**Background**

Sports coaches want to film training from above for a whole day. They have no trained pilot, and crowded pitches make radio links unreliable. They need a tethered quadcopter camera drone with a ground unit that holds a tablet and the controls. One person carries it, sets it down on grass and starts it.

**Goals**

- Hold the camera anywhere up to 15 m high, and get there within a minute.
- Film for 8 hours without a break.
- Carry picture and control without radio or satellites.
- Keep the picture level while the aircraft leans 30° sideways. Aim from 15° above the horizon to 80° below it.
- With aircraft and camera level, show no rotor blade in a picture 110° wide.
- Land under control if the supply or the tether fails.
- Cut all rotors within 0.5 s of pressing a stop button, without software.

**Constraints**

- 150 sets a year. Parts and assembly at most €2,500 a set, tooling at most €6,000 in all.
- Camera: 59 × 41 × 21 mm, 85 g, HDMI output. Tablet: 175 × 132 × 9 mm, 5 V by USB micro-B.
- Supply: 24 V DC, 330 W at most, from a mains adapter or battery.
- Aircraft: at most 650 mm across the turning blades and 0.8 kg.
- Ground unit: at most 340 × 240 × 220 mm, without its trailing supply lead.
- Whole set, without the supply: at most 3.3 kg.
- The aircraft's tether attachment takes a snatch of 20 N.
- The ground unit stands unpegged against a steady pull of 5 N at 45°.
- Dry weather, 0 to 35 °C, grass and dust.
- A single insulation fault must switch off any dangerous voltage.

The designer's answer:

**What the line has to carry**

Eight hours means that power goes up the line, and no radio means that the picture comes down it. I take 20 m of 2 mm cable with two 24 AWG conductors, a thin pilot wire and an aramid core. It weighs 110 g. The loop measures 40 m × 0.084 Ω/m = 3.4 Ω.

Hovering takes about 150 W. Sending it at 24 V would need over 6 A and lose more than 20 V on the way. Copper thick enough for a 10% drop would weigh about 0.7 kg, as much as the aircraft. I send 140 V instead: 1.1 A, a 4 V drop and 1.1² × 3.4 = 4 W of heat. This costs an isolated converter at each end. The 140 V floats against the case, and the controller opens the supply relay if either pole leaks to it.

**Blades out of the picture**

A square frame is the obvious layout. With the motors 185 mm out at 45°, the front blades begin about 32° off the camera's axis, but the picture needs 55° clear. So I spread the front arms to 24° from the cross line and set the rear ones at 48°. The front motors are then 338 mm apart and the rear ones 248 mm. The blades begin about 67° off axis.

Propeller size follows from the 650 mm limit. Ten-inch propellers on this layout would need about 700 mm corner to corner. Six-inch ones fit, but need about a third more power for the same lift. Eight-inch ones span 2 × (169 + 101.5) = 541 mm across the front and 565 mm corner to corner, and leave 14 mm between neighbouring discs.

**Lift, rotor by rotor**

The rotors carry 7 N of aircraft, 1 N of tether and 2 N of line pull. The front pair lies nearer the centre of mass and takes two thirds, or 3.3 N each. At 7,100 rpm and 0.045 N m that is 33 W at each front shaft, on motors rated for 0.06 N m.

At the drives' 10 A limit a rotor gives 5.7 N. Held level, the front pair at full thrust allows 11.4 + 5.7 = 17 N in all, which leaves 9 N over the weight. Full thrust on all four takes 4 × 74 W at the shafts, more than the 240 W step-down converter gives. The backup battery covers such peaks.

The converter loses 12 W. Its pin-fin heat sink, at 3 K/W with a small blower behind it, runs 36 K over the air. In 35 °C air that makes 71 °C, and bare pins would burn a hand. A guard sintered in one with the shell stands 3 mm off them above, in front and at the sides. Its 3.5 mm slots let the air out and keep fingertips off.

**A flat frame from sheet**

Four identical 4 mm arms are bolted between two 1.5 mm plates, all routed from phenolic laminate. Carbon laminate is several times stiffer, but it costs more and conducts, beside 140 V. At full thrust the outer bolt hole sees 5.7 N × 105 mm over a section modulus of 28 mm³, or 21 MPa. Doubled for the hole's notch, that is 42 MPa of the laminate's 100 MPa or so; fatigue is to be tested. The price is flex: about 3.4 mm at the motor, taking 7 GPa.

**A camera hung in front**

Two direct-drive gimbal motors give ±35° of roll, and tilt from 20° up to 90° down. Servos with gears would be cheaper, but their backlash shows in the picture. The camera's centre is 16 mm beside the roll axis: 0.085 kg × 9.81 × 0.016 m = 0.013 N m against 0.03 N m rated, before the tilt motor on the other side balances part of it.

Dampers on both sides of its weight would need a frame that reaches forward round the swinging camera. Six silicone dampers sit behind it instead, in rows spread over 58 mm, and none carries much more than 1 N. Four keeper pins hold the gimbal if dampers pull out.

**Pull under the centre of mass**

The line ends on two crossed pins under the belly, so it can swing both ways and twists the airframe little. The lower pin lies 40 mm below the arms' top, which is near the height of the centre of mass. A 5 N pull at 45° fore or aft makes 3.5 N × 0.040 m = 0.14 N m, which the rotors trim by moving about 0.7 N between the front and rear pairs. The aramid core takes the pull, and the conductors go on slack to a locking plug.

**A winch that limits its own pull**

A hand crank cannot keep the line taut in gusts, so the spool is powered. It stands on top of the case in open air, where the wound cable can shed its heat; inside, it would take the room of the boards and warm them.

A 200 rpm gear motor in the case drives it one to one by a toothed belt in the left cheek. The right end is then free for the slip ring. On the bare drum, 200 rpm pays out 0.34 m/s, so 15 m takes 45 s at worst. The motor's 0.2 N m limit gives 8 N on the full drum and 12.5 N on the bare one. The controller measures the motor's current and keeps the pull under 5 N, with less torque as the drum empties. Should it fail there, the winch outpulls the 9 N of spare thrust, so a lower fixed limit must be added.

**Case and processes at 150 a year**

Tooling money decides here. Sixteen different nylon pieces would need sixteen moulds, and even at €3,000 each that is €48,000. All are sintered from PA12 without tools. This allows hollow cheeks and undercuts, and asks for openings that let the powder out. Only the two cheeks are machined afterwards, for their bearings and the slip ring's screws.

The case is three pieces of 1.5 mm aluminium 5052, laser-cut, folded and powder-coated. The tray carries the boards, the step-up converter and a fan. The top carries the spool and winch, and the front carries the tablet and controls. The face leans back 30°. Motors, converters, modems, switches and the slip ring are bought.

**Leads and faults**

A modem at each end puts picture and data on the power pair, so the slip ring needs no video channel. The gimbal's leads run through its hollow motors.

The stop button has two contacts. One drops the supply relay. The other shorts the pilot wire, which cuts the backup battery. If the line breaks or the supply fails, a timer leaves the aircraft one minute to land. The battery holds 11.1 V × 0.85 Ah = 9.4 Wh, which at 140 W is four minutes on paper and about three in use.

**Assembly and service**

Each arm gets its motor and drive first, then goes between the plates with the electronics above. Gimbal, battery and shell follow. Spool, winch and plug block are fitted to the case top and tried on the bench. Nine screws close the case. Four screws free the shell, and one bolt and one plug part the aircraft from its line. The propellers go on last.

**Check against the brief**

- Height: met. 20 m less three dead turns and a 1 m reserve leaves 18.7 m, which reaches 15 m with the line up to 36° from upright.
- One minute to 15 m: met, 45 s.
- Eight hours: no charge limits it; heat to be tested. The wound cable should run about 30 K over the air, and a switch in the drum opens at 80 °C.
- No radio or satellites: met.
- Levelling and aim: met with the nose level, ±35°, 20° up and 90° down. Over 5° nose-down it loses the 15° up, so the tilt range for wind is to be worked out.
- Clear picture: met, about 134° wide.
- Landing after a failure: to be tested. One minute from full height needs 0.31 m/s.
- Setting down on grass: missed. The cradle and the battery tray meet the ground.
- Stop: 0.3 s expected, to be tested. With the line broken the button can't reach the aircraft; whether the timer's minute will do is still to be asked of the buyer.
- Volume: met; no piece needs a mould.
- Cost and tooling: not costed; both need quotes before release. Sintering, folded sheet, phenolic laminate and bought modules serve the aim.
- Camera and tablet: 0.5 mm of play in the pocket and 0.4 mm in the rails, to be tried on sintered pieces.
- Supply: 24 V. A full 300 W from the step-up converter leaves 30 W for its losses and all else, so its current limit is to be worked out and the peak draw tested.
- Aircraft width: met, 565 mm corner to corner.
- Aircraft mass: about 0.72 kg, and 4 g for the heat sink's guard, which leaves 76 g for legs; to be weighed. Guard and legs of 80 g together would bring the rotors' load from 10 N to 10.8 N. Hovering power then rises by a factor of 1.08^1.5, or 12%, and the heat sink runs about 40 K over the air.
- Ground unit: met, about 293 × 212 × 191 mm.
- Whole set: 2.7 kg estimated, to be weighed.
- Snatch of 20 N: to be tested. A straight pull puts about 1 MPa in knuckle and link. With the line 75° fore or aft the knuckle sees about 12 MPa, and the anchor's fork and inserts are bent too.
- Standing: tipping estimated at 8 N, to be tested. In gusts it is pegged down through its strap slots.
- Weather: heat sink at 71 °C in 35 °C air, or about 75 °C with the full 80 g of legs and guard. Bare pins that hot can burn the hand that lifts the aircraft, so the shell's guard covers them, and the 36 K is to be tested with it on. Dust in the open motors is to be tested.
- Insulation fault: to be tested for leaks to the case. That stands on rubber feet, so a leak from the line to the ground may go unseen; the monitor needs an earth contact.

I accept two weak spots for the trials. The arms flex, which is to be tried with the flight control. The spool has no guide to lay the line evenly, only flanges 11 mm above the pack; if the line heaps up in trials, it must get one.

One I can't accept: the aircraft has no legs and settles on its camera cradle and battery tray, where a stone in the grass could pierce the lithium pack and set it alight. Before release it must get legs that hold both off the ground and stay clear of the line and out of the picture. With the power off the camera can roll against its stop, and the cradle's corner then hangs about 70 mm below the arms' top. Legs longer than that under the front motors would show when the aircraft leans 30° and the camera aims 80° down. So their place, their fixing and the load of a hard landing are still to be worked out. The model still lacks these legs.

design.py (build123d, millimetres) builds the pieces and their assembly, and ends with product, the parts list, where each made piece names the folder of its shop programs. Its other words: bodies: what moves as one, the first standing still; joins: how the copies of a body hold; joints: a tree, each at 0 in the pose drawn; couples: gears, screws, belts and cables; cables: drawn only; order: each copy with the way it comes from, and how far; show: about six seconds of the product at work; yearly: how many are made in a year; spec: the ratings, loads, sizes and flows of such a product; drives: what moves each axis; tools: tool points with their payload; balances: it walks, flies, swims or balances. Part 1 of 4:

FILE: design.py
import math
from functools import cache

from build123d import *


# ---------------------------------------------------------------- fasteners
M3_CLEAR, M2_CLEAR = 3.4, 2.4
INSERT_D, INSERT_L = 4, 4  # brass heat-set insert M3
PILOT = 1.8  # for 2.2 mm thread-forming screws
CLINCH_HOLE = 4.2  # self-clinching and broaching nuts and standoffs M3
WASHER_T, MOTOR_WASHER = 0.5, (6, 1)
PLUG_GRIP = 0.04  # a data socket closes this much on its plug

# ---------------------------------------------------------------- aircraft: z = 0 on top of the arms, nose toward -y
CRAFT_AT = (385, 109, 38)
CRAFT_YAW, CRAFT_PITCH, CRAFT_ROLL = -11, -6, 4
ARM_ANGLES = (-24, 48, 132, 204)  # right front, right rear, left rear, left front
BLADE_ANGLES = (62, 18, 32, -38)
ARM_L, ARM_ROOT, ARM_W, ARM_T, ARM_PAD, ARM_BLEND = 185, 30, 14, 4, 31, 12
ARM_BOLTS = (38, 80)  # from the centre
SHELL_BOLT = 54
LEAD_SLOT_AT, LEAD_SLOT = 158, (14, 6)
MOTOR_HOLES = ((9.5, 0), (-9.5, 0), (0, 8), (0, -8))  # the standard 16 x 19 cross, M3
MOTOR_D, MOTOR_BASE, MOTOR_TOP, MOTOR_SEAT, MOTOR_STUD, MOTOR_SHAFT = 27.9, 4, 20, 25, 37, 3
STATOR_D, STATOR_H, STATOR_TUBE = 22, 5, 8
DRIVE_AT, DRIVE = 115, (54, 12, 6)
TIES, TIE_W, TIE_T = (95, 135), 2.5, 1

PROP_BORE, PROP_HUB, PROP_HUB_H, PROP_WAIST, PROP_DRAFT = 5.1, 11, 5, 3, 1  # on an M5 propeller shaft
BLADE_TOP, BLADE_LAND, BLADE_CAMBER, BLADE_LEAD = 4.4, 0.8, 0.035, 0.4
BLADE = ((4, 6, 12, 2.2), (12, 10, 24, 2.2), (22, 17, 32, 1.9), (33, 22, 29, 1.7), (46, 22, 22, 1.5), (60, 19, 17, 1.3),
         (75, 15, 14, 1.2), (90, 10, 11, 1.0), (101.5, 4, 10, 0.9))  # radius, chord, angle, thickness: 8 x 4.5 inch

PLATE_T, LOBE_W, LOBE_END, PLATE_R = 1.5, 18, 87, 2.5
RIM = ((42, -45), (64, -23), (64, 10), (36, 96))  # right half of the shell's rim
CROWN = ((24, -27), (34, -17), (34, 29), (20, 72))
NOSE_Y = RIM[0][1]
SKIRT_Z, CROWN_Z, SHELL_WALL, SHELL_CORNER, SHELL_EDGE, SHELL_BOSS = 3, 29, 1.2, 9, 5, 8
WINDOW_PITCH, WINDOW, WINDOW_Z, WINDOW_BACK, WINDOW_FLANGE, WINDOW_PLAY = 19, (8.5, 4.2, 3), 4.5, -40, (11.5, 1.3), 0.25
SIDE_WAY_X, SIDE_WAY_W, UPPER_WAY, LOWER_WAY = 44, 16, (-8, 32), (6, 32)  # motor drive leads and tether
TAIL_WAY_AT, TAIL_WAY = (0, 82), (16, 12)  # battery lead
NOSE_WAY_AT, NOSE_WAY = (0, -24), (20, 12)  # gimbal leads
NOTCH = (34, -33)  # round the roll motor: width, y of its end
UPPER_VENTS = (((0, 30), (44, 20)), ((0, 66), (68, 12)), ((0, -2), (20, 22)), *[((x, 82), (16, 12)) for x in (-22, 22)])
LOWER_VENTS = (((0, 29), (28, 26)), ((0, 59), (28, 24)), ((-27, 66), (14, 22)))
SERVICE_X, SERVICE = 29, (10, 8)
ARMING_AT, ARMING, ARMING_BUSH, ARMING_THROW = (27, 66), (9, 8, 8), 5, 24  # toggle switch under the belly, beside the battery

STACK, STACK_Y, REAR_POST_Y = 30.5, -1, 54  # the standard 30.5 square board pattern, M3
SPACER_H, SHORT_POST, LONG_POST, SINK_SPACER = 3, 8, 12, 8
FLIGHT_BOARD, FLIGHT_Y = (62, 43, 1.0), -16.5
POWER_BOARD, POWER_Y = (56, 84, 1.6), 26
CONVERTER, PAD_T = (22.8, 38.7, 7.2), 0.8  # the pad as squeezed, from 1.2
# The DCM3623's pins as (x, y, hole): +IN, trim, enable, fault and -IN in front; +OUT, -OUT, +OUT and -OUT behind
CONVERTER_PINS = [*[(x, -19.07, d) for x, d in ((-8, 2), (-1.38, 1.5), (1.38, 1.5), (4.13, 1.5), (8, 2))], *[(x, 19.07, 2) for x in (-8.25, -2.75, 2.75, 8.25)]]
SINK_L, SINK_W, SINK_TOP_W, SINK_H, SINK_BASE, SINK_BOLT = 58, 22, 28, 20, 3, 25
PIN_D, PIN_COLUMNS, PIN_ROWS, PIN_PITCH = 1.6, 7, 11, 3.2
BLOWER, BLOWER_T, BLOWER_Y, BLOWER_ROOM, BLOWER_BOLT = 25, 10, 58, 21, 10  # on the crown behind the heat sink
CAGE_WALL, CAGE_GAP, CAGE_SLOT, CAGE_PITCH, CAGE_SLOTS = 1.5, 3, 3.5, 5.5, 6  # the shell's guard over the heat sink's pins
MODEM, MODEM_Y, MODEM_FOOT, MODEM_HOLES = (34, 36, 7), 30, 2, ((-13, 14), (13, 14), (0, -14))
BATTERY, BATTERY_Y = (34, 62, 18), 47
TRAY_WALL, TRAY_END, TRAY_PLAY, TRAY_EAR_T, TRAY_EAR_X, TRAY_EAR_Y = 1.2, 93, 0.75, 2, 24, (46, 84)
BATTERY_PAD, BATTERY_SWELL = (32, 58, 3), 2  # soft foam over the pack, and the room that it is squeezed into

ANCHOR_Y, ANCHOR_FLANGE, ANCHOR_FLANGE_T, ANCHOR_BOLT, ANCHOR_DROP = -3, 26, 6.5, 9, 23.5
FORK_W, FORK_GAP, FORK_DEPTH, FORK_PIN = 10, 5, 8, 3  # the anchor's and the link's
KNUCKLE_L, EYE_D, EYE_T, EYE_HOLE = 11, 9, 4.4, 3.4
LINK_D, LINK_L, LINK_BORE, LINK_DROOP = 10, 35, 2.6, 6
CUP_D, CUP, CUP_WINDOW = 6, (19, 33), (4, 10)  # the window's width, and where it starts
SPIGOT_D, SPIGOT_L, BOOT_D, BOOT_BORE, BOOT_TIP, BOOT_L = 8, 8, 11, 7.7, 4, 42
TETHER_D, TETHER_L = 2, 20000
TETHER_SOCKET_AT, TETHER_THREAD, TETHER_PLUG_H, TETHER_ELBOW = (-43, -2), 8, 14.5, (11, 15)  # the elbow's depth and reach
SLEEVE_D, SLEEVE_BORE, SLEEVE_L = 4, 3, 5  # lines the slot in the spool's shaft

# ---------------------------------------------------------------- gimbal: origin where roll and tilt axes cross
GIMBAL_AT = (0, -97, -16)
GIMBAL_D, GIMBAL_L, GIMBAL_END, GIMBAL_BORE, GIMBAL_PCD, GIMBAL_GRIP = 28, 16, 4, 6, 14, 3
ROLL_FACE, TILT_FACE = 43, 24  # the rotors' faces
YOKE_T, YOKE_W, YOKE_HUB, YOKE_SIDE, SHROUD_D, SHROUD_FROM, LEAD_WAY = 7, 14, 26, 5, 34, 27, 4.5
YOKE_ARM = 10
CAP_L, CAP_WALL, CAP_BOLT, CAP_GRIP = 9, 1.2, 12.5, 2
DAMPER_D, DAMPER_H, DAMPER_NECK, DAMPER_LIP = 10, 10, 5, 8
DAMPER_ROWS, DAMPER_PAD = ((40, -46), (40, -35), (27, 12)), 12  # two pairs as far forward as the yoke allows, one behind
KEEPER_D, KEEPER_L, KEEPER_HEAD, KEEPER_GROOVE, KEEPER_T = 2.2, 22, 7, 1.6, 1.2
ROLL_RANGE, TILT_RANGE, OVERRUN = 35, (-20, 90), 4  # lugs stop the gimbal this far past its ranges when the power is off
ROLL_LUG, ROLL_LUG_ANGLE, TILT_LUG, TILT_LUG_ANGLE, TILT_LUG_L = (15, 19), 36, (15, 17.5), 20, 6.5
LEG_W, LEG_T, LEG_RIB, LEG_RIB_H, BEAM_T = 8, 2.5, 2, (7, 2), 6  # the rib is deepest at its root
CAMERA, CAMERA_AT, CAMERA_FACE = (59, 21, 41), (-16, -0.5, 3.5), 2.5  # action camera of the 59 x 41 format
LENS_D, LENS_L, LENS_AT = 27, 8, (14.5, 5.5)
READOUT, READOUT_AT, MODE_KEY, MODE_KEY_AT, TALLY_D, TALLY_AT = (18, 21), (-17, 6.5), 10, (-17, -12), 2.5, (-3.5, 16)
VIDEO_PORT, USB_PORT, PORT_Z, CAMERA_PLUG = (4, (2.2, 5.8)), (-5, (3, 6.8)), -4, (8, 12, 5)  # y and shell of micro-HDMI and USB mini-B
CAMERA_PLAY, CRADLE_LEFT, CRADLE_BOTTOM, CRADLE_TOP, CRADLE_NUB, CRADLE_WALL, CRADLE_R = 0.25, -54, -30, 15, -13, 1.5, 6
CLIP_W, CLIP_T, CLIP_POST, BARB, THUMB_TAB, LIP_W, LIPS_X, MOUTH = 16, 1.8, 3, 0.8, (4, 2.4), 10, (-37, 5), 1.2
CAMERA_PAD, CAMERA_PAD_Z, CAMERA_PAD_ROOM = (30, 16, 1.5), 2, 1  # foam behind the camera, and the room that it is squeezed into
SENSOR_BOARD, SENSOR_AT, SENSOR_BOLTS = (32, 15, 1.0), (-5, -0.4, -23.5), ((-12, 0), (4, 0))

# ---------------------------------------------------------------- ground unit: x across the face, y up it, z out of it
GROUND_LEAN, GROUND_TURN = 30, 5
CASE_W, CASE_H, CHIN = 290, 134, 32
HEEL_L = 172  # the underside, from the chin to the upright back
SHEET, PANEL_BEND, TRAY_BEND, CASE_GAP, SIDE_CORNER = 1.5, 4, 1.5, 0.2, 3
TAB_H, TAB_BOLT, RELIEF, HEEL_TAB, HEEL_BOLTS, TOP_TAB = 18, 11, 2, (18, 150), (30, 140), (18, 46)
LEDGE, LEDGE_BOLTS = 20, (-120, 0, 120)  # the back's upper edge, which carries the top
INLET, INLET_AT, INLET_PITCH, INLETS = (36, 3), (84, -52), 7, 8
STRAP_SLOT, STRAP_Y, STRAP_Z = (27, 4), 72, (25, 34)  # for 25 mm webbing, to ground pegs or the operator's harness
FOOT_D, FOOT_H, FOOT_X, FOOT_Y = 12, 3.5, 128, (7, 163)
TABLET, TABLET_Y, TABLET_R, SCREEN, TABLET_PLAY = (175, 132, 9), 66, 8, (146, 104), 0.2
FOAM, FOAM_X = (10, 100, 1), 76  # behind the tablet, as squeezed from 1.5
RAIL_OUT, RAIL_H, RAIL_LIP, RAIL_EAR, RAIL_EAR_OUT, RAIL_BOLT, RAIL_RIBS = 96, 12, 1.5, 7, 111, (92, 36), (13, 40)
DOCK_X, DOCK_Z, DOCK_H, DOCK_WALL, DOCK_BOLTS, DOCK_NOTCH, DOCK_WELL = (-82, -20), (-22, 11), 13, 2, (-52, -26), (11, 7), (-68, -50)
TABLET_PORT_X, TABLET_PORT, TABLET_PLUG = -61, (6.9, 1.8), (11, 6.5, 12)  # USB micro-B
GROMMET_X, GROMMET_HOLE, GROMMET_BORE, GROMMET_D = (-68, -39), 11, 8, 14
PLUG_AT, PLUG_D, PLUG_H, PLUG_BOOT, PLUG_DROOP, POWER_LEAD = (-68, -10), 15, 22, 33, 7, 6
SUPPLY_PLUG, SUPPLY_PLUG_AT = (16, 46, 12), (-95, 215)  # the lead's far end, on the ground behind the case
KNOB_AT, KNOB_D, KNOB_H, KNOB_LIFT, KNOB_SCREW_Z, KNOB_INSERT = (122, 111), 23, 12.5, 1.5, 7, 8
ENCODER_BUSH, ENCODER_SHAFT, ENCODER_FLAT, ENCODER_TOP = 7, 6, 4.5, 11.5
LAND_AT, START_AT, STOP_AT, LAMP_AT, MAIN_AT = (123, 18), (-129, 76), (-107.5, 75), (-119, 92), (-118, 26)
LAND = dict(barrel=22, head=25, head_h=2.2, button=17, travel=3, thread=16, depth=30, tab=7, flats=25)
START = dict(barrel=12, head=14, head_h=1.5, button=9, travel=1.5, thread=12, depth=18, tab=5, flats=14)
STOP_BARREL, STOP_CAP, STOP_TRAVEL, GUARD = 16, 14, 2, (22, 25, 10)
MAIN_RIM, MAIN_CUT, MAIN_DEPTH, ROCK = (26, 28, 2), (22, 25), 17, 7
LAMP_D = 3

CONTROL_AT, SUPPLY_AT, GROUND_MODEM_AT = (-92, 126), (5, 119), (-48, 60)  # on the underside, from the chin
CONTROL_BOARD, SUPPLY_BOARD, BOARD_MARGIN, STANDOFF_H = (80, 56, 1.6), (100, 70, 1.6), 5, 8
BOOSTER, BOOSTER_AT, BOOSTER_HOLES, BOOSTER_FINS = (61, 58, 13), (95, 120), (50.8, 48.3), 10  # half-brick format
FAN, FAN_T, FAN_PITCH, FAN_BORE, FAN_HUB, FAN_Z = 40, 10, 32, 37.4, 21, 27  # in the back, behind the converter
OUTLET_W, OUTLET_PITCH, OUTLETS = 3.5, 5.5, (22, 31, 35, 35, 31, 22)

# ---------------------------------------------------------------- spool: z along its axis, equal to the case's x
SPOOL_AT = (175, -43)
CHEEK_R, CHEEK_WALL, CHEEK_FOOT, CHEEK_EDGE, LID_T = 41, 2.5, 11, 1.5, 2
LEFT_CHEEK, RIGHT_CHEEK, CHEEK_WEB = (-14, 12), (111, 123), 6
CHEEK_BOLT, CHEEK_FLOAT, LID_BOLTS = 26, 0.6, ((-32, -35), (32, -35), (0, 35))
BEARING_BORE, BEARING_D, BEARING_W, BEARING_LIP, BEARING_GRIP = 15, 24, 5, 21, 0.06  # ball bearing 6802
SHAFT_D, STUB_D, STUB_FLAT, STUB_END, SHAFT_FIT = 18, 6, 5.5, -12, 0.02
DRUM_CORE, DRUM_FLANGE, DRUM_FLANGE_T, DRUM_GAP, DRUM_PLAY = 30, 72, 2.5, 1, 0.3
DRUM_PIN, DRUM_PIN_L, DRUM_PIN_Z, DRUM_SLOT, DRUM_SLOT_Z = 3, 24, 30, (12, 4), 84
CUTOUT, CUTOUT_Z = (7, 15, 3.5), 66  # thermal switch, sunk in the drum under the first layer
PACK = ((0, 23), (0.3, 24.5), (0.6, 24), (1, 21.5))  # place along the drum, radius
RING_D, RING_L, RING_FLANGE, RING_FLANGE_T, RING_BOLT, RING_ROTOR, RING_ROTOR_L = 12.5, 18, 37, 1.5, 15.5, 5, 9
RING_BORE, ROTOR_BORE, RING_WAY = 13, 5.1, (10, 7)
BELT_C, BELT_W, BELT_PITCH, PULLEY_TEETH, PULLEY_Z = 70, 6, 2, 30, 3.5  # GT2
PULLEY_HUB, PULLEY_HUB_L, PULLEY_FLANGE, PULLEY_FACE = 16, 7, 22, 7
TONGUE_W, TONGUE_T, TONGUE_END, TONGUE_RIB = 40, 5.5, -98, (2.5, 10)
BELT_SLACK, BELT_TAKE_UP = 5, 1  # the motor slides in to let the belt over the flanges, and out to tighten it
WINCH_D, WINCH_GEARS, WINCH_CAN, WINCH_CAN_L, WINCH_ENCODER = 37, 22, 34.5, 30.8, 13
WINCH_OFF, WINCH_RING, WINCH_BOSS, WINCH_BOSS_H, WINCH_SHAFT_L, WINCH_FLAT_L = 7, 31, 12, 6, 21, 12

# ---------------------------------------------------------------- where the leads meet the boards, about each board's middle
FLIGHT_PLUGS = dict(power=(21, -7.5), modem=(25, 18), gimbal=(0, -10.2), service=(0, -4.7))
POWER_PLUGS = dict(front=(20.3, -14), rear=(20.3, 3), battery=(0, 35.2), tether=(-21.6, -36), modem=(-22, 18), flight=(19, -38.6),
                   arming=(22, 19), thermistor=(-23.5, 30), blower=(24, 26))
SENSOR_PLUG = (12.6, 0)
SUPPLY_PLUGS = dict(inlet=(-24, -21), feed=(-4, -21), boost=(16, -28), tether=(32, -28), pilot=(45, -19), control=(-45, -10), stop=(-45, 8), drum=(-45, 17), modem=(20, 30), fan=(33, 30))
CONTROL_PLUGS = dict(supply=(35, -7), modem=(35, 12), winch=(18, 23), lamp=(-12, 23), pan=(-24, 23), tablet=(-18, 12), start=(-35, -8), height=(8, -23), land=(20, -23))

# ---------------------------------------------------------------- sizes and places that follow from those above
UP = (Align.CENTER, Align.CENTER, Align.MIN)
SIDES = (-1, 1)
FLIP = Rot(180, 0, 0)
BELLY_Z = -ARM_T - PLATE_T
FLIGHT_Z = PLATE_T + SPACER_H
POWER_Z = PLATE_T + LONG_POST
POWER_TOP = POWER_Z + POWER_BOARD[2]
SINK_Z = POWER_TOP + SINK_SPACER
FRONT_POSTS = [(s * STACK / 2, STACK_Y - STACK) for s in SIDES]
MIDDLE_POSTS = [(s * STACK / 2, STACK_Y) for s in SIDES]
REAR_POSTS = [(s * STACK / 2, REAR_POST_Y) for s in SIDES]
SINK_BOLTS = [(0, s * SINK_BOLT) for s in SIDES]
FLIGHT_BOLTS = [(x, y - FLIGHT_Y) for x, y in FRONT_POSTS + MIDDLE_POSTS]
POWER_BOLTS = [(x, y - POWER_Y) for x, y in MIDDLE_POSTS + REAR_POSTS] + SINK_BOLTS
TRAY_EARS = [(s * TRAY_EAR_X, y) for y in TRAY_EAR_Y for s in SIDES]
DAMPERS = [(s * x, y) for x, y in DAMPER_ROWS for s in SIDES]
BLOWER_BOLTS = [(s * BLOWER_BOLT, BLOWER_BOLT) for s in SIDES]
ANCHOR_BOLTS = [(s * ANCHOR_BOLT, ANCHOR_Y) for s in SIDES]
WINDOWS = [(k - 1.5) * WINDOW_PITCH for k in range(4)]
GIMBAL_BOLTS = [(p.position.X, p.position.Y) for p in PolarLocations(GIMBAL_PCD / 2, 4, 45)]
ROLL_BACK, TILT_BACK = ROLL_FACE + GIMBAL_L, TILT_FACE + GIMBAL_L
LEAN_SIN, LEAN_COS = math.sin(math.radians(GROUND_LEAN)), math.cos(math.radians(GROUND_LEAN))
HEEL_END = (HEEL_L * LEAN_SIN, -CHIN - HEEL_L * LEAN_COS)
BACK_H = (CASE_H - SHEET - HEEL_END[0]) / LEAN_COS
BACK_TOP = (CASE_H - SHEET, HEEL_END[1] + BACK_H * LEAN_SIN)
CASE_SECTION = [(0, 0), (0, -CHIN), HEEL_END, (CASE_H, BACK_TOP[1] + SHEET * LEAN_SIN / LEAN_COS), (CASE_H, 0)]
CASE_D = -HEEL_END[1]
CASE_INSIDE = CASE_W / 2 - SHEET
CONTROL_BOLTS, SUPPLY_BOLTS = [[(x * (w / 2 - BOARD_MARGIN), y * (h / 2 - BOARD_MARGIN)) for x in SIDES for y in SIDES] for w, h, _ in (CONTROL_BOARD, SUPPLY_BOARD)]
STANDOFFS = [(u + x, v + y) for (u, v), bolts in ((CONTROL_AT, CONTROL_BOLTS), (SUPPLY_AT, SUPPLY_BOLTS)) for x, y in bolts]
COVER_BOLTS = [(x, -BACK_TOP[1] - TAB_BOLT) for x in LEDGE_BOLTS]
GROMMETS = [(x, -PLUG_AT[1]) for x in GROMMET_X]
FAN_BOLTS = [(x * FAN_PITCH / 2, y * FAN_PITCH / 2) for x in SIDES for y in SIDES]
BOOSTER_BOLTS = [(x * BOOSTER_HOLES[0] / 2, y * BOOSTER_HOLES[1] / 2) for x in SIDES for y in SIDES]
CHEEK_BOLTS = [(s * CHEEK_BOLT, sum(span) / 2) for span in (LEFT_CHEEK, RIGHT_CHEEK) for s in SIDES]
TOP_BOLTS = [(z, x - SPOOL_AT[1]) for x, z in CHEEK_BOLTS] + [(x, -PLUG_AT[1]) for x in DOCK_BOLTS]
RING_BOLTS = [(s * RING_BOLT, 0) for s in SIDES]
WINCH_HOLES = [(p.position.X, p.position.Y - WINCH_OFF) for p in PolarLocations(WINCH_RING / 2, 6, 30)]
WINCH_BOLTS = [(x, y) for x, y in WINCH_HOLES if abs(x) > 1]
WEB_Z = LEFT_CHEEK[1] - CHEEK_WEB
WINCH_Z = WEB_Z + TONGUE_T
RING_Z = RIGHT_CHEEK[0] + CHEEK_WEB
SHAFT_END = RIGHT_CHEEK[0] + BEARING_W
RING_FLOOR, ROTOR_FLOOR = RING_Z - RING_L - 1, DRUM_SLOT_Z - 2
DRUM_SPAN = (LEFT_CHEEK[1] + DRUM_GAP, RIGHT_CHEEK[0] - DRUM_GAP)


def facing(origin, z, x):
    return Location(Plane(origin, x_dir=x, z_dir=z))


CRAFT = Pos(*CRAFT_AT) * Rot(0, 0, CRAFT_YAW) * Rot(CRAFT_PITCH, 0, 0) * Rot(0, CRAFT_ROLL, 0)
ARMS = [CRAFT * Rot(0, 0, angle) for angle in ARM_ANGLES]
MOTORS = [arm * Pos(ARM_L, 0, 0) for arm in ARMS]
ROTORS = [motor * Rot(0, 0, blade - arm) for motor, blade, arm in zip(MOTORS, BLADE_ANGLES, ARM_ANGLES)]
GIMBAL = CRAFT * Pos(*GIMBAL_AT)
ROLL = facing((0, ROLL_BACK, 0), (0, -1, 0), (1, 0, 0))
TILT = facing((TILT_BACK, 0, 0), (-1, 0, 0), (0, 1, 0))
CAP = facing((TILT_BACK + YOKE_SIDE, 0, 0), (1, 0, 0), (0, 1, 0))
CAMERA_PORTS = [facing((-CAMERA[0] / 2, PORT_Z - CAMERA_AT[2], CAMERA_AT[1] - CAMERA[1] / 2 - y), (-1, 0, 0), (0, 0, 1)) for y, _ in (VIDEO_PORT, USB_PORT)]
KNUCKLE = CRAFT * Pos(0, ANCHOR_Y, BELLY_Z - ANCHOR_DROP) * Rot(0, -90 - LINK_DROOP, 0)
LINK = KNUCKLE * Pos(0, 0, KNUCKLE_L)
GROUND = Pos(0, 0, FOOT_H + CHIN * LEAN_SIN) * Rot(0, 0, GROUND_TURN) * Rot(90 - GROUND_LEAN, 0, 0)
HEEL = Pos(0, 0, -CHIN) * Rot(GROUND_LEAN - 90, 0, 0)  # the underside that it stands on: y back from the chin, z up
BOOSTER_SEAT = HEEL * Pos(*BOOSTER_AT, SHEET) * Rot(0, 0, -90)
FAN_SEAT = HEEL * facing((BOOSTER_AT[0], HEEL_L - SHEET, FAN_Z), (0, -1, 0), (1, 0, 0))
ON_TOP = facing((0, CASE_H, 0), (0, 1, 0), (1, 0, 0))
SIDE_BOLTS = [*[HEEL * facing((s * CASE_W / 2, y, TAB_BOLT), (s, 0, 0), (0, 1, 0)) for s in SIDES for y in HEEL_BOLTS],
              *[ON_TOP * facing((s * CASE_W / 2, sum(TOP_TAB) / 2, -TAB_BOLT), (s, 0, 0), (0, 1, 0)) for s in SIDES]]
AXLE = facing((0, *SPOOL_AT), (1, 0, 0), (0, 0, -1))
TABLET_SOCKET = facing((TABLET_PORT_X, TABLET[1] / 2, TABLET[2] / 2 - 0.5), (0, 1, 0), (1, 0, 0))
SPOOL = GROUND * AXLE
WINCH = SPOOL * Pos(0, -BELT_C, WINCH_Z) * Rot(0, 180, 0)
PLUG = GROUND * ON_TOP * Pos(PLUG_AT[0], -PLUG_AT[1], DOCK_H)
ELBOW = Pos(0, 0, 2 + PLUG_H - PLUG_D / 2) * Rot(0, -90 - PLUG_DROOP, 0)


# ================================================================ features
def block(x, y, z, mode=Mode.ADD):
    """A box between the two values of each span."""
    with Locations((sum(x) / 2, sum(y) / 2, sum(z) / 2)):
        Box(abs(x[1] - x[0]), abs(y[1] - y[0]), abs(z[1] - z[0]), mode=mode)


def rounds(d, z, at=((0, 0),), on=Location(), mode=Mode.ADD):
    """Cylinders over the span z, at places in the frame on."""
    with Locations(*[on * Pos(x, y, min(z)) for x, y in at]):
        Cylinder(d / 2, abs(z[1] - z[0]), align=UP, mode=mode)


def holes(d, z, at=((0, 0),), on=Location()):
    rounds(d, z, at, on, Mode.SUBTRACT)


def mouths(d, z, way, at=((0, 0),), on=Location(), size=0.4):
    """Lead-in chamfers of holes that open at z and run up (way 1) or down (-1)."""
    with Locations(*[on * Pos(x, y, z) * Rot(90 - 90 * way, 0, 0) for x, y in at]):
        Cone(d / 2 + size, d / 2, size, align=UP, mode=Mode.SUBTRACT)


def insert_holes(z, way, at, on=Location()):
    holes(INSERT_D, (z, z + way * (INSERT_L + 2.5)), at, on)


def turned(*profile):
    """Revolves a closed (radius, z) outline about z."""
    with BuildSketch(Plane.XZ) as section:
        Polygon(*profile, align=None)
    revolve(section.sketch, Axis.Z)


def sector(r, z, start, angle, on, mode=Mode.ADD):
    """A piece of a ring between the radii r, over the span z, about the z of the frame on."""
    with BuildSketch(Plane(on * Rot(0, 0, start) * Rot(90, 0, 0))) as section:
        Polygon((r[0], z[0]), (r[1], z[0]), (r[1], z[1]), (r[0], z[1]), align=None)
    revolve(section.sketch, Axis.Z.located(on), angle, mode=mode)


def hexagon(flats, z, mode=Mode.ADD):
    with BuildSketch(Plane.XY.offset(z[0])) as outline:
        RegularPolygon(flats / 2, 6, major_radius=False)
    extrude(outline.sketch, z[1] - z[0], mode=mode)


def slab(w, h, r, z, at=(0, 0), mode=Mode.ADD):
    with BuildSketch(Plane.XY.offset(z[0])) as outline:
        with Locations(at):
            RectangleRounded(w, h, r)
    extrude(outline.sketch, z[1] - z[0], mode=mode)


def both_halves(half):
    return [*half, *[(-x, y) for x, y in reversed(half)]]


def on_arms(*radii):
    return [(r * math.cos(math.radians(a)), r * math.sin(math.radians(a))) for a in ARM_ANGLES for r in radii]


# ================================================================ airframe
def make_arm():
    with BuildPart() as arm:
        with BuildSketch() as outline:
            with Locations(((ARM_ROOT + ARM_L) / 2, 0)):
                RectangleRounded(ARM_L - ARM_ROOT, ARM_W, PLATE_R)
            with Locations((ARM_L, 0)):
                Circle(ARM_PAD / 2)
            fillet(outline.vertices().filter_by_position(Axis.X, ARM_L - ARM_PAD / 2, ARM_L - 1), ARM_BLEND)
            with Locations((LEAD_SLOT_AT, 0)):
                SlotOverall(*LEAD_SLOT, mode=Mode.SUBTRACT)
        extrude(amount=ARM_T)
        holes(M3_CLEAR, (0, ARM_T), [(r, 0) for r in (*ARM_BOLTS, SHELL_BOLT)] + [(ARM_L + x, y) for x, y in MOTOR_HOLES])
        holes(7, (0, ARM_T), [(ARM_L, 0)])  # under the shaft's circlip
    return arm.part


def centre_plate(vents, side_way, lower):
    with BuildPart() as plate:
        with BuildSketch() as outline:
            Polygon(*both_halves(RIM), align=None)
            for angle in ARM_ANGLES:
                with Locations(Rot(0, 0, angle)):
                    Rectangle(LOBE_END, LOBE_W, align=(Align.MIN, Align.CENTER))
            if lower:
                with Locations(*DAMPERS[:2]):
                    Circle(DAMPER_PAD / 2)
                with Locations((0, NOTCH[1])):
                    Rectangle(NOTCH[0], NOTCH[0], align=(Align.CENTER, Align.MAX), mode=Mode.SUBTRACT)
            fillet(outline.vertices(), PLATE_R)
            sides = [((s * SIDE_WAY_X, sum(side_way) / 2), (SIDE_WAY_W, side_way[1] - side_way[0])) for s in SIDES]
            for at, size in (*vents, *sides, (TAIL_WAY_AT, TAIL_WAY), (NOSE_WAY_AT, NOSE_WAY)):
                with Locations(at):
                    RectangleRounded(*size, PLATE_R, mode=Mode.SUBTRACT)
        extrude(amount=PLATE_T)
        holes(M3_CLEAR, (0, PLATE_T), on_arms(*ARM_BOLTS, SHELL_BOLT))
    return plate.part


def make_upper_plate():
    with BuildPart() as plate:
        add(centre_plate(UPPER_VENTS, UPPER_WAY, False))
        holes(M3_CLEAR, (0, PLATE_T), FRONT_POSTS + MIDDLE_POSTS + REAR_POSTS)
        holes(M2_CLEAR, (0, PLATE_T), [(x, y + MODEM_Y) for x, y in MODEM_HOLES])
    return plate.part


def make_lower_plate():
    with BuildPart() as plate:
        add(centre_plate(LOWER_VENTS, LOWER_WAY, True))
        holes(M3_CLEAR, (0, PLATE_T), ANCHOR_BOLTS)
        holes(CLINCH_HOLE, (0, PLATE_T), TRAY_EARS)
        holes(DAMPER_NECK, (0, PLATE_T), DAMPERS)
        holes(ARMING_BUSH + 0.2, (0, PLATE_T), [ARMING_AT])
        holes(TETHER_THREAD + 0.2, (0, PLATE_T), [TETHER_SOCKET_AT])
    return plate.part


@cache
def canopy(wall):
    """The shell's outer body, or with a wall the room inside it."""
    inset, top = wall * math.sqrt(2), CROWN_Z - wall
    with BuildPart() as body:
        for half, z, less in ((RIM, SKIRT_Z, inset), (CROWN, top, inset - wall)):
            with BuildSketch(Plane.XY.offset(z)):
                Polygon(*both_halves(half), align=None)
                if less:
                    offset(amount=-less, kind=Kind.INTERSECTION)
        loft(ruled=True)
        fillet(body.edges().group_by(Axis.Z)[1], SHELL_CORNER - wall)
        fillet(body.edges().group_by(Axis.Z)[-1], SHELL_EDGE - wall)
        extrude(body.faces().sort_by(Axis.Z)[0], SKIRT_Z - PLATE_T)
    return body.part


def pin_guard():
    """Stands on the shell's crown and keeps fingers off the heat sink's hot pins. The blower closes the back below its lip,
    but for 4.5 mm at either side, one of them for its lead."""
    side, roof = SINK_TOP_W / 2 + CAGE_GAP, SINK_Z + SINK_H + CAGE_GAP
    front, rear = POWER_Y - ((PIN_ROWS - 1) * PIN_PITCH + PIN_D) / 2 - CAGE_GAP, BLOWER_Y - BLOWER / 2 - 0.5
    middle = (front + rear) / 2
    with BuildPart() as cage:
        block((-side - CAGE_WALL, side + CAGE_WALL), (front - CAGE_WALL, rear), (CROWN_Z - SHELL_WALL / 2, roof + CAGE_WALL))
        fillet(cage.edges().filter_by(lambda e: e.center().Z > CROWN_Z), 1)
        block((-side, side), (front, rear - CAGE_WALL), (0, roof), Mode.SUBTRACT)
        block((-side, side), (front, rear + 1), (0, CROWN_Z + BLOWER_T + 0.5), Mode.SUBTRACT)  # the blower's air comes in here
        for k in range(CAGE_SLOTS):
            x = (k - (CAGE_SLOTS - 1) / 2) * CAGE_PITCH
            across = (x - CAGE_SLOT / 2, x + CAGE_SLOT / 2)
            block(across, (front - 2 * CAGE_WALL, front + 1), (CROWN_Z + 1, roof - 1), Mode.SUBTRACT)
            for along in ((front + 1, middle - 1), (middle + 1, rear - CAGE_WALL - 1)):
                block(across, along, (roof - 1, roof + 2 * CAGE_WALL), Mode.SUBTRACT)
    return cage.part


def make_shell():
    blower_bolts = [(x, y + BLOWER_Y) for x, y in BLOWER_BOLTS]
    with BuildPart() as fittings:
        rounds(SHELL_BOSS, (PLATE_T, CROWN_Z), on_arms(SHELL_BOLT))
        rounds(5.5, (CROWN_Z - 6.5, CROWN_Z), blower_bolts)
        block((WINDOWS[0] - WINDOW[0], WINDOWS[-1] + WINDOW[0]), (NOSE_Y, WINDOW_BACK), (SKIRT_Z, CROWN_Z))  # the windows' seat
        add(canopy(SHELL_WALL / 2), mode=Mode.INTERSECT)
    with BuildPart() as shell:
        add(canopy(0))
        add(canopy(SHELL_WALL), mode=Mode.SUBTRACT)
        add(fittings.part)
        add(pin_guard())
        insert_holes(PLATE_T, 1, on_arms(SHELL_BOLT))
        for x in WINDOWS:
            half = WINDOW[0] / 2 + WINDOW_PLAY
            block((x - half, x + half), (NOSE_Y, WINDOW_BACK), (WINDOW_Z - WINDOW_PLAY, WINDOW_Z + WINDOW[2] + WINDOW_PLAY), Mode.SUBTRACT)
        holes(PILOT, (CROWN_Z - 6.5, CROWN_Z), blower_bolts)
        slab(SINK_TOP_W + 1, PIN_ROWS * PIN_PITCH + 1, 2, (CROWN_Z - 3, CROWN_Z), (0, POWER_Y), Mode.SUBTRACT)
        for x in (-15, -9, -3, 3, 9, 15):  # air outlets in the tail
            slab(2.5, 12, 1, (SKIRT_Z, CROWN_Z), (x, (RIM[-1][1] + CROWN[-1][1]) / 2), Mode.SUBTRACT)
    return shell.part


def make_window():
    with BuildPart() as window:
        block((-WINDOW[0] / 2, WINDOW[0] / 2), (-WINDOW[1], 0), (0, WINDOW[2]))
        block((-WINDOW_FLANGE[0] / 2, WINDOW_FLANGE[0] / 2), (0, WINDOW_FLANGE[1]), (0, WINDOW[2]))
    return window.part


def make_battery_tray():
    w, deep = BATTERY[0] + 2 * TRAY_PLAY, BATTERY[2] + BATTERY_SWELL
    front, rear = BATTERY_Y - BATTERY[1] / 2 - TRAY_PLAY, BATTERY_Y + BATTERY[1] / 2 + TRAY_PLAY
    with BuildPart() as tray:
        block((-w / 2 - TRAY_WALL, w / 2 + TRAY_WALL), (front - TRAY_WALL, TRAY_END), (-deep - TRAY_WALL, 0))
        fillet(tray.edges().filter_by(lambda e: e.center().Z < -1), 2.5)
        for y in TRAY_EAR_Y:
            slab(2 * TRAY_EAR_X + 9, 10, 4, (-TRAY_EAR_T, 0), (0, y))
        block((-w / 2, w / 2), (front, TRAY_END - TRAY_WALL), (-deep, 0), Mode.SUBTRACT)
        for s in SIDES:  # stops behind the battery, either side of its lead
            block((s * 10, s * w / 2), (rear, rear + TRAY_WALL), (-deep, 0))
        for y in (-18, 0, 18):
            slab(22, 8, 3, (-deep - TRAY_WALL, -deep), (0, BATTERY_Y + y), Mode.SUBTRACT)
        holes(M3_CLEAR, (-TRAY_EAR_T, 0), TRAY_EARS)
    return tray.part


# ================================================================ tether anchor
def make_anchor():
    half, pivot = FORK_W / 2, Pos(0, 0, -ANCHOR_DROP) * Rot(90, 0, 0)
    with BuildPart() as anchor:
        slab(ANCHOR_FLANGE, FORK_W, 3, (-ANCHOR_FLANGE_T, 0))
        block((-half, half), (-half, half), (-ANCHOR_DROP, 0))
        fillet(anchor.edges().filter_by(Axis.Y).filter_by(lambda e: abs(e.center().X) < half + 1 and abs(e.center().Z + ANCHOR_FLANGE_T) < 0.1), 1.5)
        rounds(FORK_W, (-half, half), on=pivot)
        block((-half, half), (-FORK_GAP / 2, FORK_GAP / 2), (-ANCHOR_DROP - half, FORK_DEPTH - ANCHOR_DROP), Mode.SUBTRACT)
        holes(FORK_PIN + 0.2, (-half, half), on=pivot)
        insert_holes(0, -1, [(s * ANCHOR_BOLT, 0) for s in SIDES])
    return anchor.part


def make_knuckle():
    """Two eyes at right angles: the upper swings sideways in the anchor, and the link swings fore and aft on the lower."""
    r, half = EYE_D / 2, EYE_T / 2
    eyes = (Rot(90, 0, 0), Pos(0, 0, KNUCKLE_L) * Rot(0, 90, 0))
    with BuildPart() as knuckle:
        block((-r, r), (-half, half), (0, KNUCKLE_L / 2))
        block((-half, half), (-r, r), (KNUCKLE_L / 2, KNUCKLE_L))
        for eye in eyes:
            rounds(EYE_D, (-half, half), on=eye)
            holes(EYE_HOLE, (-half, half), on=eye)
    return knuckle.part


def make_tether_link():
    """The tether runs right through. Its aramid is fanned out and potted in the cup; its tail leaves by the window, still in its jacket."""
    half, r, spigot, end, pivot = FORK_W / 2, LINK_D / 2, SPIGOT_D / 2, LINK_L + SPIGOT_L, Rot(0, 90, 0)
    with BuildPart() as link:
        turned((0, CUP[0]), (r, CUP[0]), (r, LINK_L), (spigot, LINK_L), (spigot, end - 0.5), (spigot - 0.5, end), (0, end))
        block((-half, half), (-half, half), (0, CUP[0]))
        rounds(FORK_W, (-half, half), on=pivot)
        block((-FORK_GAP / 2, FORK_GAP / 2), (-half, half), (-half, FORK_DEPTH), Mode.SUBTRACT)
        holes(FORK_PIN, (-half, half), on=pivot)
        holes(CUP_D, (CUP[0] - 2, CUP[1]))
        holes(LINK_BORE, (CUP[1], end))
        mouths(LINK_BORE, end, -1)
        block((-CUP_WINDOW[0] / 2, CUP_WINDOW[0] / 2), (-half, CUP_WINDOW[0] / 2), (CUP_WINDOW[1], CUP[0]), Mode.SUBTRACT)
    return link.part


# ================================================================ gimbal
def make_gimbal_bracket():
    top, back = BELLY_Z - DAMPER_H - GIMBAL_AT[2], ROLL_BACK + GIMBAL_GRIP
    under, dampers = top - LEG_T, [(x, y - GIMBAL_AT[1]) for x, y in DAMPERS]
    front, middle, rear = dampers[1::2]
    clear = DAMPER_LIP / 2 + 0.4  # round a damper's lip
    root, tip = middle[0] - clear - LEG_RIB / 2, rear[0] - clear - LEG_RIB / 2  # the line of a leg's rib
    edge = math.radians(ROLL_RANGE + OVERRUN + ROLL_LUG_ANGLE / 2)  # the yoke's lug meets this edge
    stop = [(r * math.sin(edge), -r * math.cos(edge)) for r in (GIMBAL_D / 4, ROLL_LUG[1] + 1)]
    beam = (*stop, (root + LEG_RIB / 2, under - LEG_RIB_H[0]), (root + LEG_RIB / 2, top), (root - 4, top + 3), (10, 8))
    with BuildPart() as bracket:
        with BuildSketch(Plane.XZ.offset(-ROLL_BACK)):
            Circle(GIMBAL_D / 2)
            Polygon(*both_halves(beam), align=None)
        extrude(amount=-BEAM_T)
        holes(GIMBAL_D + 1, (-BEAM_T, -GIMBAL_GRIP), on=ROLL)  # for the motor's screws and the leads
        for s in SIDES:
            with BuildSketch(Plane.XY.offset(under)):
                with Locations((s * front[0], (front[1] + middle[1]) / 2)):
                    SlotCenterToCenter(middle[1] - front[1], DAMPER_PAD, rotation=90)
                with Locations((s * rear[0], rear[1])):
                    Circle(DAMPER_PAD / 2)
                Polygon(*[(s * x + side * LEG_W / 2, y) for x, y, side in ((root, back, -1), (root, back, 1), (tip + 2, rear[1], 1), (tip + 2, rear[1], -1))], align=None)
            extrude(amount=LEG_T)
            for x, y, high in ((root, ROLL_BACK + BEAM_T, LEG_RIB_H[0]), (tip, rear[1], LEG_RIB_H[1])):
                with BuildSketch(Plane.XZ.offset(-y)):
                    with Locations((s * x, under)):
                        Rectangle(LEG_RIB, high, align=(Align.CENTER, Align.MAX))
            loft()
            with BuildSketch(Plane.YZ.offset(s * root)):  # gusset under the front pad
                Polygon((front[1] - 2, under), (ROLL_BACK, under - LEG_RIB_H[0]), (ROLL_BACK, top), (front[1] - 2, top), align=None)
            extrude(amount=LEG_RIB / 2, both=True)
        holes(DAMPER_NECK, (under, top), dampers)
        holes(2 * clear - 0.2, (under, top - PLATE_T), dampers)
        holes(M2_CLEAR, (-GIMBAL_GRIP, 0), GIMBAL_BOLTS, ROLL)
        holes(GIMBAL_BORE + 1, (-GIMBAL_GRIP, 0), on=ROLL)
    return bracket.part


def make_yoke():
    front, out, z = ROLL_FACE - YOKE_T, TILT_BACK + YOKE_SIDE, (-YOKE_W / 2, YOKE_W / 2)
    with BuildPart() as yoke:
        block((0, out), (front, ROLL_FACE), z)
        block((out - YOKE_ARM, out), (0, ROLL_FACE), z)
        fillet(yoke.edges().filter_by(Axis.Z).sort_by_distance((out, ROLL_FACE, 0))[0], 4)
        rounds(YOKE_HUB, (GIMBAL_L, GIMBAL_L + YOKE_T), on=ROLL)
        rounds(SHROUD_D, (-YOKE_SIDE, TILT_BACK - SHROUD_FROM), on=TILT)
        holes(GIMBAL_D + 2, (0, TILT_BACK - SHROUD_FROM), on=TILT)
        mouths(GIMBAL_D + 2, TILT_BACK - SHROUD_FROM, -1, on=TILT)
        for radii, start in ((ROLL_LUG, -GIMBAL_GRIP), ((YOKE_HUB / 4, ROLL_LUG[1]), GIMBAL_L + 0.5)):  # the roll stop's lug
            sector(radii, (start, GIMBAL_L + YOKE_T), 270 - ROLL_LUG_ANGLE / 2, ROLL_LUG_ANGLE, ROLL)
        spare = OVERRUN + TILT_LUG_ANGLE / 2  # the notch in which the cradle's lug runs
        sector((GIMBAL_D / 2, SHROUD_D), (GIMBAL_L - TILT_LUG_L - 0.6, GIMBAL_L), 90 - TILT_RANGE[1] - spare, TILT_RANGE[1] - TILT_RANGE[0] + 2 * spare, TILT, Mode.SUBTRACT)
        block((0, out), (front, ROLL_FACE - 2), (-LEAD_WAY / 2, LEAD_WAY / 2), Mode.SUBTRACT)  # channel for the leads
        holes(GIMBAL_BORE + 1, (GIMBAL_L, GIMBAL_L + YOKE_T), on=ROLL)
        holes(M2_CLEAR, (GIMBAL_L, GIMBAL_L + YOKE_T), GIMBAL_BOLTS, ROLL)
        holes(4.3, (GIMBAL_L + GIMBAL_GRIP, GIMBAL_L + YOKE_T), GIMBAL_BOLTS, ROLL)
        holes(GIMBAL_BORE + 1, (-YOKE_SIDE, 0), on=TILT)
        holes(M2_CLEAR, (-YOKE_SIDE, 0), GIMBAL_BOLTS, TILT)
        holes(4.3, (-YOKE_SIDE, -GIMBAL_GRIP), GIMBAL_BOLTS, TILT)
        holes(PILOT, (-YOKE_SIDE, 0), [(0, s * CAP_BOLT) for s in SIDES], CAP)
    return yoke.part


def make_tilt_cap():
    bolts = [(0, s * CAP_BOLT) for s in SIDES]
    with BuildPart() as cap:
        rounds(SHROUD_D, (0, CAP_L))
        fillet(cap.edges().group_by(Axis.Z)[-1], 2)
        holes(SHROUD_D - 2 * CAP_WALL, (0, CAP_L - CAP_WALL))
        rounds(7.4, (0, CAP_L - CAP_WALL), bolts)
        holes(4.8, (CAP_GRIP, CAP_L), bolts)
        holes(2.5, (0, CAP_GRIP), bolts)
        block((SHROUD_D / 2 - 4, SHROUD_D / 2), (-LEAD_WAY / 2 - 1, LEAD_WAY / 2 + 1), (0, 6), Mode.SUBTRACT)
    return cap.part


def make_cradle():
    """Foam presses the camera forward against two fixed lips and one clip. With the clip's tab lifted it rides out over the lips."""
    (left, right), (front, back), (floor, roof) = [(at - size / 2, at + size / 2) for at, size in zip(CAMERA_AT, CAMERA)]
    left, right, back = left - CAMERA_PLAY, right + CAMERA_PLAY, back + CAMERA_PAD_ROOM
    rear, bottom, clip = back + CRADLE_WALL, CRADLE_BOTTOM + CRADLE_WALL, CAMERA_AT[0] - CLIP_W / 2
    posts = [(SENSOR_AT[0] + x, SENSOR_AT[1] + y) for x, y in SENSOR_BOLTS]
    with BuildPart() as cradle:
        with BuildSketch(Plane.XZ.offset(-rear)) as face:
            Polygon((CRADLE_LEFT, CRADLE_BOTTOM), (TILT_FACE, CRADLE_BOTTOM), (TILT_FACE, CRADLE_TOP), (right, CRADLE_TOP),
                    (right, CRADLE_NUB), (CRADLE_LEFT, CRADLE_NUB), align=None)
            fillet(face.vertices().group_by(Axis.X)[0] + face.vertices().group_by(Axis.Y)[0].sort_by(Axis.X)[-1:], CRADLE_R)
            fillet(face.vertices().group_by(Axis.Y)[-1], 3)
        extrude(amount=rear - front)
        fillet(cradle.faces().sort_by(Axis.Y)[0].edges() + cradle.faces().sort_by(Axis.Y)[-1].edges(), 1)
        sector(TILT_LUG, (GIMBAL_L - TILT_LUG_L, GIMBAL_L + 1), 90 - TILT_LUG_ANGLE / 2, TILT_LUG_ANGLE, TILT)  # the tilt stop's lug
        block((left, right + 3), (back, rear), (floor, CRADLE_TOP - 4))  # back wall
        block((left, right), (front, back), (floor, roof), Mode.SUBTRACT)  # seat for the 59 x 41 x 21 camera
        block((left, right + 4), (front + CRADLE_WALL, back - CRADLE_WALL), (bottom, floor), Mode.SUBTRACT)
        with BuildSketch(Plane.XY.offset(floor)):  # lead-in on both sides of the mouth
            Polygon((left - MOUTH, front), (right + MOUTH, front), (right, front + 2 * MOUTH), (left, front + 2 * MOUTH), align=None)
        extrude(amount=CAMERA[2], mode=Mode.SUBTRACT)
        block((CRADLE_LEFT + 3, left), (USB_PORT[0] - 2, VIDEO_PORT[0] + 2), (bottom + 2, CRADLE_NUB), Mode.SUBTRACT)  # the two plugs' leads rise here
        block((right, TILT_FACE - GIMBAL_GRIP), (-LEAD_WAY / 2, LEAD_WAY / 2), (bottom + 2, 0), Mode.SUBTRACT)
        holes(GIMBAL_BORE + 1, (GIMBAL_L, TILT_BACK - right), on=TILT)
        holes(M2_CLEAR, (GIMBAL_L, TILT_BACK - right), GIMBAL_BOLTS, TILT)
        holes(4.3, (GIMBAL_L + GIMBAL_GRIP, TILT_BACK - right), GIMBAL_BOLTS, TILT)
        rounds(5.5, (bottom, SENSOR_AT[2]), posts)
        holes(PILOT, (CRADLE_BOTTOM, SENSOR_AT[2]), posts)
        for x in LIPS_X:
            with BuildSketch(Plane.YZ.offset(x - LIP_W / 2)):
                Polygon((front, floor), (front - BARB, floor + BARB), (front - BARB - 0.4, floor + BARB), (front - 4, floor - 1.5), (front - 4, floor - 2.3), (front, floor - 4), align=None)
            extrude(amount=LIP_W, dir=(1, 0, 0))
        tab = (front - THUMB_TAB[0], roof + THUMB_TAB[1])
        with BuildSketch(Plane.YZ.offset(clip)):  # the clip on its post; its ramp runs on as a thumb tab
            Polygon((back, floor), (back, roof), (front, roof), (front, roof - BARB), (front - 0.4, roof - BARB), tab, (tab[0], tab[1] + 1), (tab[0] + 1, tab[1] + 1),
                    (front - 1, roof + CLIP_T), (back + CLIP_POST, roof + CLIP_T), (back + CLIP_POST, floor), align=None)
        extrude(amount=CLIP_W, dir=(1, 0, 0))
    return cradle.part


# ================================================================ circuit boards, bare
def bare_board(size, bolts, d=3.2, corner=3):
    with BuildPart() as board:
        slab(size[0], size[1], corner, (0, size[2]))
        holes(d, (0, size[2]), bolts)
    return board.part


def make_flight_board():
    return bare_board(FLIGHT_BOARD, FLIGHT_BOLTS)


def make_power_board():
    with BuildPart() as board:
        add(bare_board(POWER_BOARD, POWER_BOLTS))
        for x, y, d in CONVERTER_PINS:
            holes(d, (0, POWER_BOARD[2]), [(x, y)])
    return board.part


def make_sensor_board():
    return bare_board(SENSOR_BOARD, SENSOR_BOLTS, 2.4, 1)


def make_control_board():
    return bare_board(CONTROL_BOARD, CONTROL_BOLTS)


def make_supply_board():
    return bare_board(SUPPLY_BOARD, SUPPLY_BOLTS)


# ================================================================ ground unit
def make_front_panel():
    with BuildPart() as panel:
        with BuildSketch(Plane.XZ):
            for less, mode in ((0, Mode.ADD), (SHEET, Mode.SUBTRACT)):
                with Locations((0, -less)):
                    RectangleRounded(CASE_W - 2 * less, 2 * CASE_D, PANEL_BEND + SHEET - less, align=(Align.CENTER, Align.MAX), mode=mode)
        extrude(amount=-CASE_H)
        with BuildSketch(Plane.YZ) as side:
            Polygon(*CASE_SECTION, align=None)
            fillet(side.vertices().filter_by_position(Axis.Y, -2 * CASE_D, -1), SIDE_CORNER)
        extrude(amount=CASE_W, both=True, mode=Mode.INTERSECT)
        face = (-SHEET, 0)
        holes(ENCODER_BUSH + 0.2, face, [(s * KNOB_AT[0], KNOB_AT[1]) for s in SIDES])
        for d, at in ((LAND["barrel"], LAND_AT), (START["barrel"], START_AT), (STOP_BARREL, STOP_AT), (LAMP_D, LAMP_AT)):
            holes(d + 0.2, face, [at])
        with Locations(MAIN_AT):
            Box(MAIN_CUT[0] + 0.2, MAIN_CUT[1] + 0.2, 2 * SHEET, mode=Mode.SUBTRACT)
        holes(M3_CLEAR, face, [(x * RAIL_BOLT[0], TABLET_Y + y * RAIL_BOLT[1]) for x in SIDES for y in SIDES])
        for bolt in SIDE_BOLTS:
            holes(M3_CLEAR, (-SHEET, 0), on=bolt)
        with BuildSketch(Plane(HEEL * Location(Plane.YZ))):  # strap slots in both sides
            with Locations(*[(STRAP_Y, z) for z in STRAP_Z]):
                SlotOverall(*STRAP_SLOT)
        extrude(amount=CASE_W, both=True, mode=Mode.SUBTRACT)
        with BuildSketch(Plane.YZ.offset(-CASE_W / 2)):  # air inlet
            with Locations(INLET_AT):
                with GridLocations(INLET_PITCH, 0, INLETS, 1):
                    SlotOverall(*INLET, rotation=90)
        extrude(amount=SHEET, mode=Mode.SUBTRACT)
    return panel.part


def top_openings():
    """In the case's top wall: (x, z, length along x, length along z) for the belt and for the slip ring's leads."""
    return [((LEFT_CHEEK[0] + 1 + LEFT_CHEEK[1]) / 2, SPOOL_AT[1], LEFT_CHEEK[1] - LEFT_CHEEK[0] - 1, TONGUE_W + 1),
            (RIGHT_CHEEK[1] - RING_WAY[1] / 2, SPOOL_AT[1], RING_WAY[1] + 2 * CHEEK_FLOAT, RING_WAY[0] + 2 * CHEEK_FLOAT)]


def fit_inside_panel():
    """Trims a wall to the case's width, and its front edge to the front panel's bends."""
    with BuildSketch(Plane.XZ) as room:
        with Locations((0, -SHEET)):
            RectangleRounded(2 * (CASE_INSIDE - CASE_GAP), 2 * CASE_D, PANEL_BEND + 0.5, align=(Align.CENTER, Align.MAX))
    extrude(room.sketch, -CASE_H, mode=Mode.INTERSECT)

def side_tabs(span, on):
    """Folds up a tab for the front panel's screws at both ends of a wall, whose outer face is z = 0 of the frame on."""
    outer = TRAY_BEND + SHEET
    root = CASE_INSIDE - outer
    for s in SIDES:
        for x, y0, y1 in ((root, *span), (root - RELIEF, span[0] - RELIEF, span[0]), (root - RELIEF, span[1], span[1] + RELIEF)):
            with Locations(on):
                block((s * x, s * CASE_W), (y0, y1), (0, SHEET), Mode.SUBTRACT)
    with BuildSketch(Plane(on * Location(Plane.XZ.offset(-span[0])))) as tabs:
        for less, mode in ((0, Mode.ADD), (SHEET, Mode.SUBTRACT)):
            with Locations((0, less)):
                RectangleRounded(2 * (CASE_INSIDE - less), 4 * TAB_H, outer - less, align=(Align.CENTER, Align.MIN), mode=mode)
        with Locations((0, TAB_H)):
            Rectangle(CASE_W, 4 * TAB_H, align=(Align.CENTER, Align.MIN), mode=Mode.SUBTRACT)
        Rectangle(2 * root, 2 * TAB_H, mode=Mode.SUBTRACT)
    extrude(tabs.sketch, span[0] - span[1])


def make_case_back():
    """An open tray: chin, underside, back, and a ledge for the top. It carries the boards, the converter and the fan."""
    outer = TRAY_BEND + SHEET
    with BuildSketch() as section:
        Polygon((0, outer), *CASE_SECTION[1:3], BACK_TOP, (BACK_TOP[0], outer), align=None)
        fillet(section.vertices().filter_by_position(Axis.Y, -2 * CASE_D, -1), outer)
    with BuildPart() as back:  # behind the chin
        with BuildSketch(Plane.YZ):
            add(section.sketch)
            add(offset(section.sketch, -SHEET, kind=Kind.INTERSECTION, mode=Mode.PRIVATE), mode=Mode.SUBTRACT)
        extrude(amount=CASE_W / 2, both=True)
        block((-CASE_W, CASE_W), (CASE_H - 4 * SHEET, CASE_H), (BACK_TOP[1] + LEDGE, outer), Mode.SUBTRACT)
        fit_inside_panel()
        side_tabs(HEEL_TAB, HEEL)
        for bolt in SIDE_BOLTS[:4]:
            holes(CLINCH_HOLE, (-2 * SHEET, -SHEET), on=bolt)
        holes(CLINCH_HOLE, (-2 * SHEET, -SHEET), COVER_BOLTS, ON_TOP)
        holes(CLINCH_HOLE, (0, SHEET), STANDOFFS, HEEL)
        holes(M2_CLEAR, (0, SHEET), MODEM_HOLES, HEEL * Pos(*GROUND_MODEM_AT))
        holes(M3_CLEAR, (-SHEET, 0), BOOSTER_BOLTS, BOOSTER_SEAT)
        holes(M3_CLEAR, (-SHEET, 0), FAN_BOLTS, FAN_SEAT)
        with BuildSketch(Plane(FAN_SEAT)):
            for k, length in enumerate(OUTLETS):
                with Locations((0, (k - 2.5) * OUTLET_PITCH)):
                    SlotOverall(length, OUTLET_W)
        extrude(amount=-SHEET, mode=Mode.SUBTRACT)
    return back.part


def make_case_top():
    """Carries the spool, the winch and the plug block, which are fitted and tried on the bench."""
    with BuildPart() as top:
        block((-CASE_W / 2, CASE_W / 2), (CASE_H - SHEET, CASE_H), (BACK_TOP[1] + SHEET, 0))
        fit_inside_panel()
        side_tabs(TOP_TAB, ON_TOP * Rot(0, 180, 0))
        for bolt in SIDE_BOLTS[4:]:
            holes(CLINCH_HOLE, (-2 * SHEET, -SHEET), on=bolt)
        holes(M3_CLEAR, (-SHEET, 0), TOP_BOLTS + COVER_BOLTS, ON_TOP)
        holes(3 + 2 * CHEEK_FLOAT, (-SHEET, 0), TOP_BOLTS[2:4], ON_TOP)  # the right cheek is set to the shaft before it is tightened
        holes(GROMMET_HOLE, (-SHEET, 0), GROMMETS, ON_TOP)
        for x, z, along, across in top_openings():
            block((x - along / 2, x + along / 2), (CASE_H - SHEET, CASE_H), (z - across / 2, z + across / 2), Mode.SUBTRACT)
    return top.part


def make_tablet_rail():
    """About the tablet's middle; the left rail is the same piece turned round."""
    edge, end, seat = TABLET[0] / 2, TABLET[1] / 2, FOAM[2] + TABLET[2]
    with BuildPart() as rail:
        with BuildSketch() as plan:
            with Locations(((edge - 4 + RAIL_OUT) / 2, 0)):
                Rectangle(RAIL_OUT - edge + 4, 2 * end + 1)
            for s in SIDES:
                with Locations(((edge + RAIL_EAR_OUT) / 2, s * (end + 0.5 - RAIL_EAR / 2))):
                    Rectangle(RAIL_EAR_OUT - edge, RAIL_EAR)
            fillet(plan.vertices().filter_by_position(Axis.X, RAIL_OUT - 1, RAIL_EAR_OUT), 2)
        extrude(amount=RAIL_H)
        chamfer(rail.edges().group_by(Axis.Z)[-1], 0.6)
        slab(TABLET[0] + 2 * TABLET_PLAY, TABLET[1] + 2 * TABLET_PLAY, TABLET_R, (0, seat), mode=Mode.SUBTRACT)
        slab(TABLET[0] - 2 * RAIL_LIP, TABLET[1] + 2 * TABLET_PLAY, TABLET_R, (seat, RAIL_H), mode=Mode.SUBTRACT)
        block((0, edge - 3), (-2 * end, 2 * end), (0, RAIL_H), Mode.SUBTRACT)
        block((RAIL_BOLT[0] - 1, RAIL_OUT), (RAIL_EAR + 3 - end, end - RAIL_EAR - 3), (RAIL_H - 2, RAIL_H), Mode.SUBTRACT)
        for y in [s * rib for rib in RAIL_RIBS for s in SIDES]:  # cross ribs in the rebate
            block((RAIL_BOLT[0] - 1, RAIL_OUT - 0.6), (y - 1, y + 1), (RAIL_H - 2, RAIL_H))
        insert_holes(0, 1, [(RAIL_BOLT[0], s * RAIL_BOLT[1]) for s in SIDES])
    return rail.part
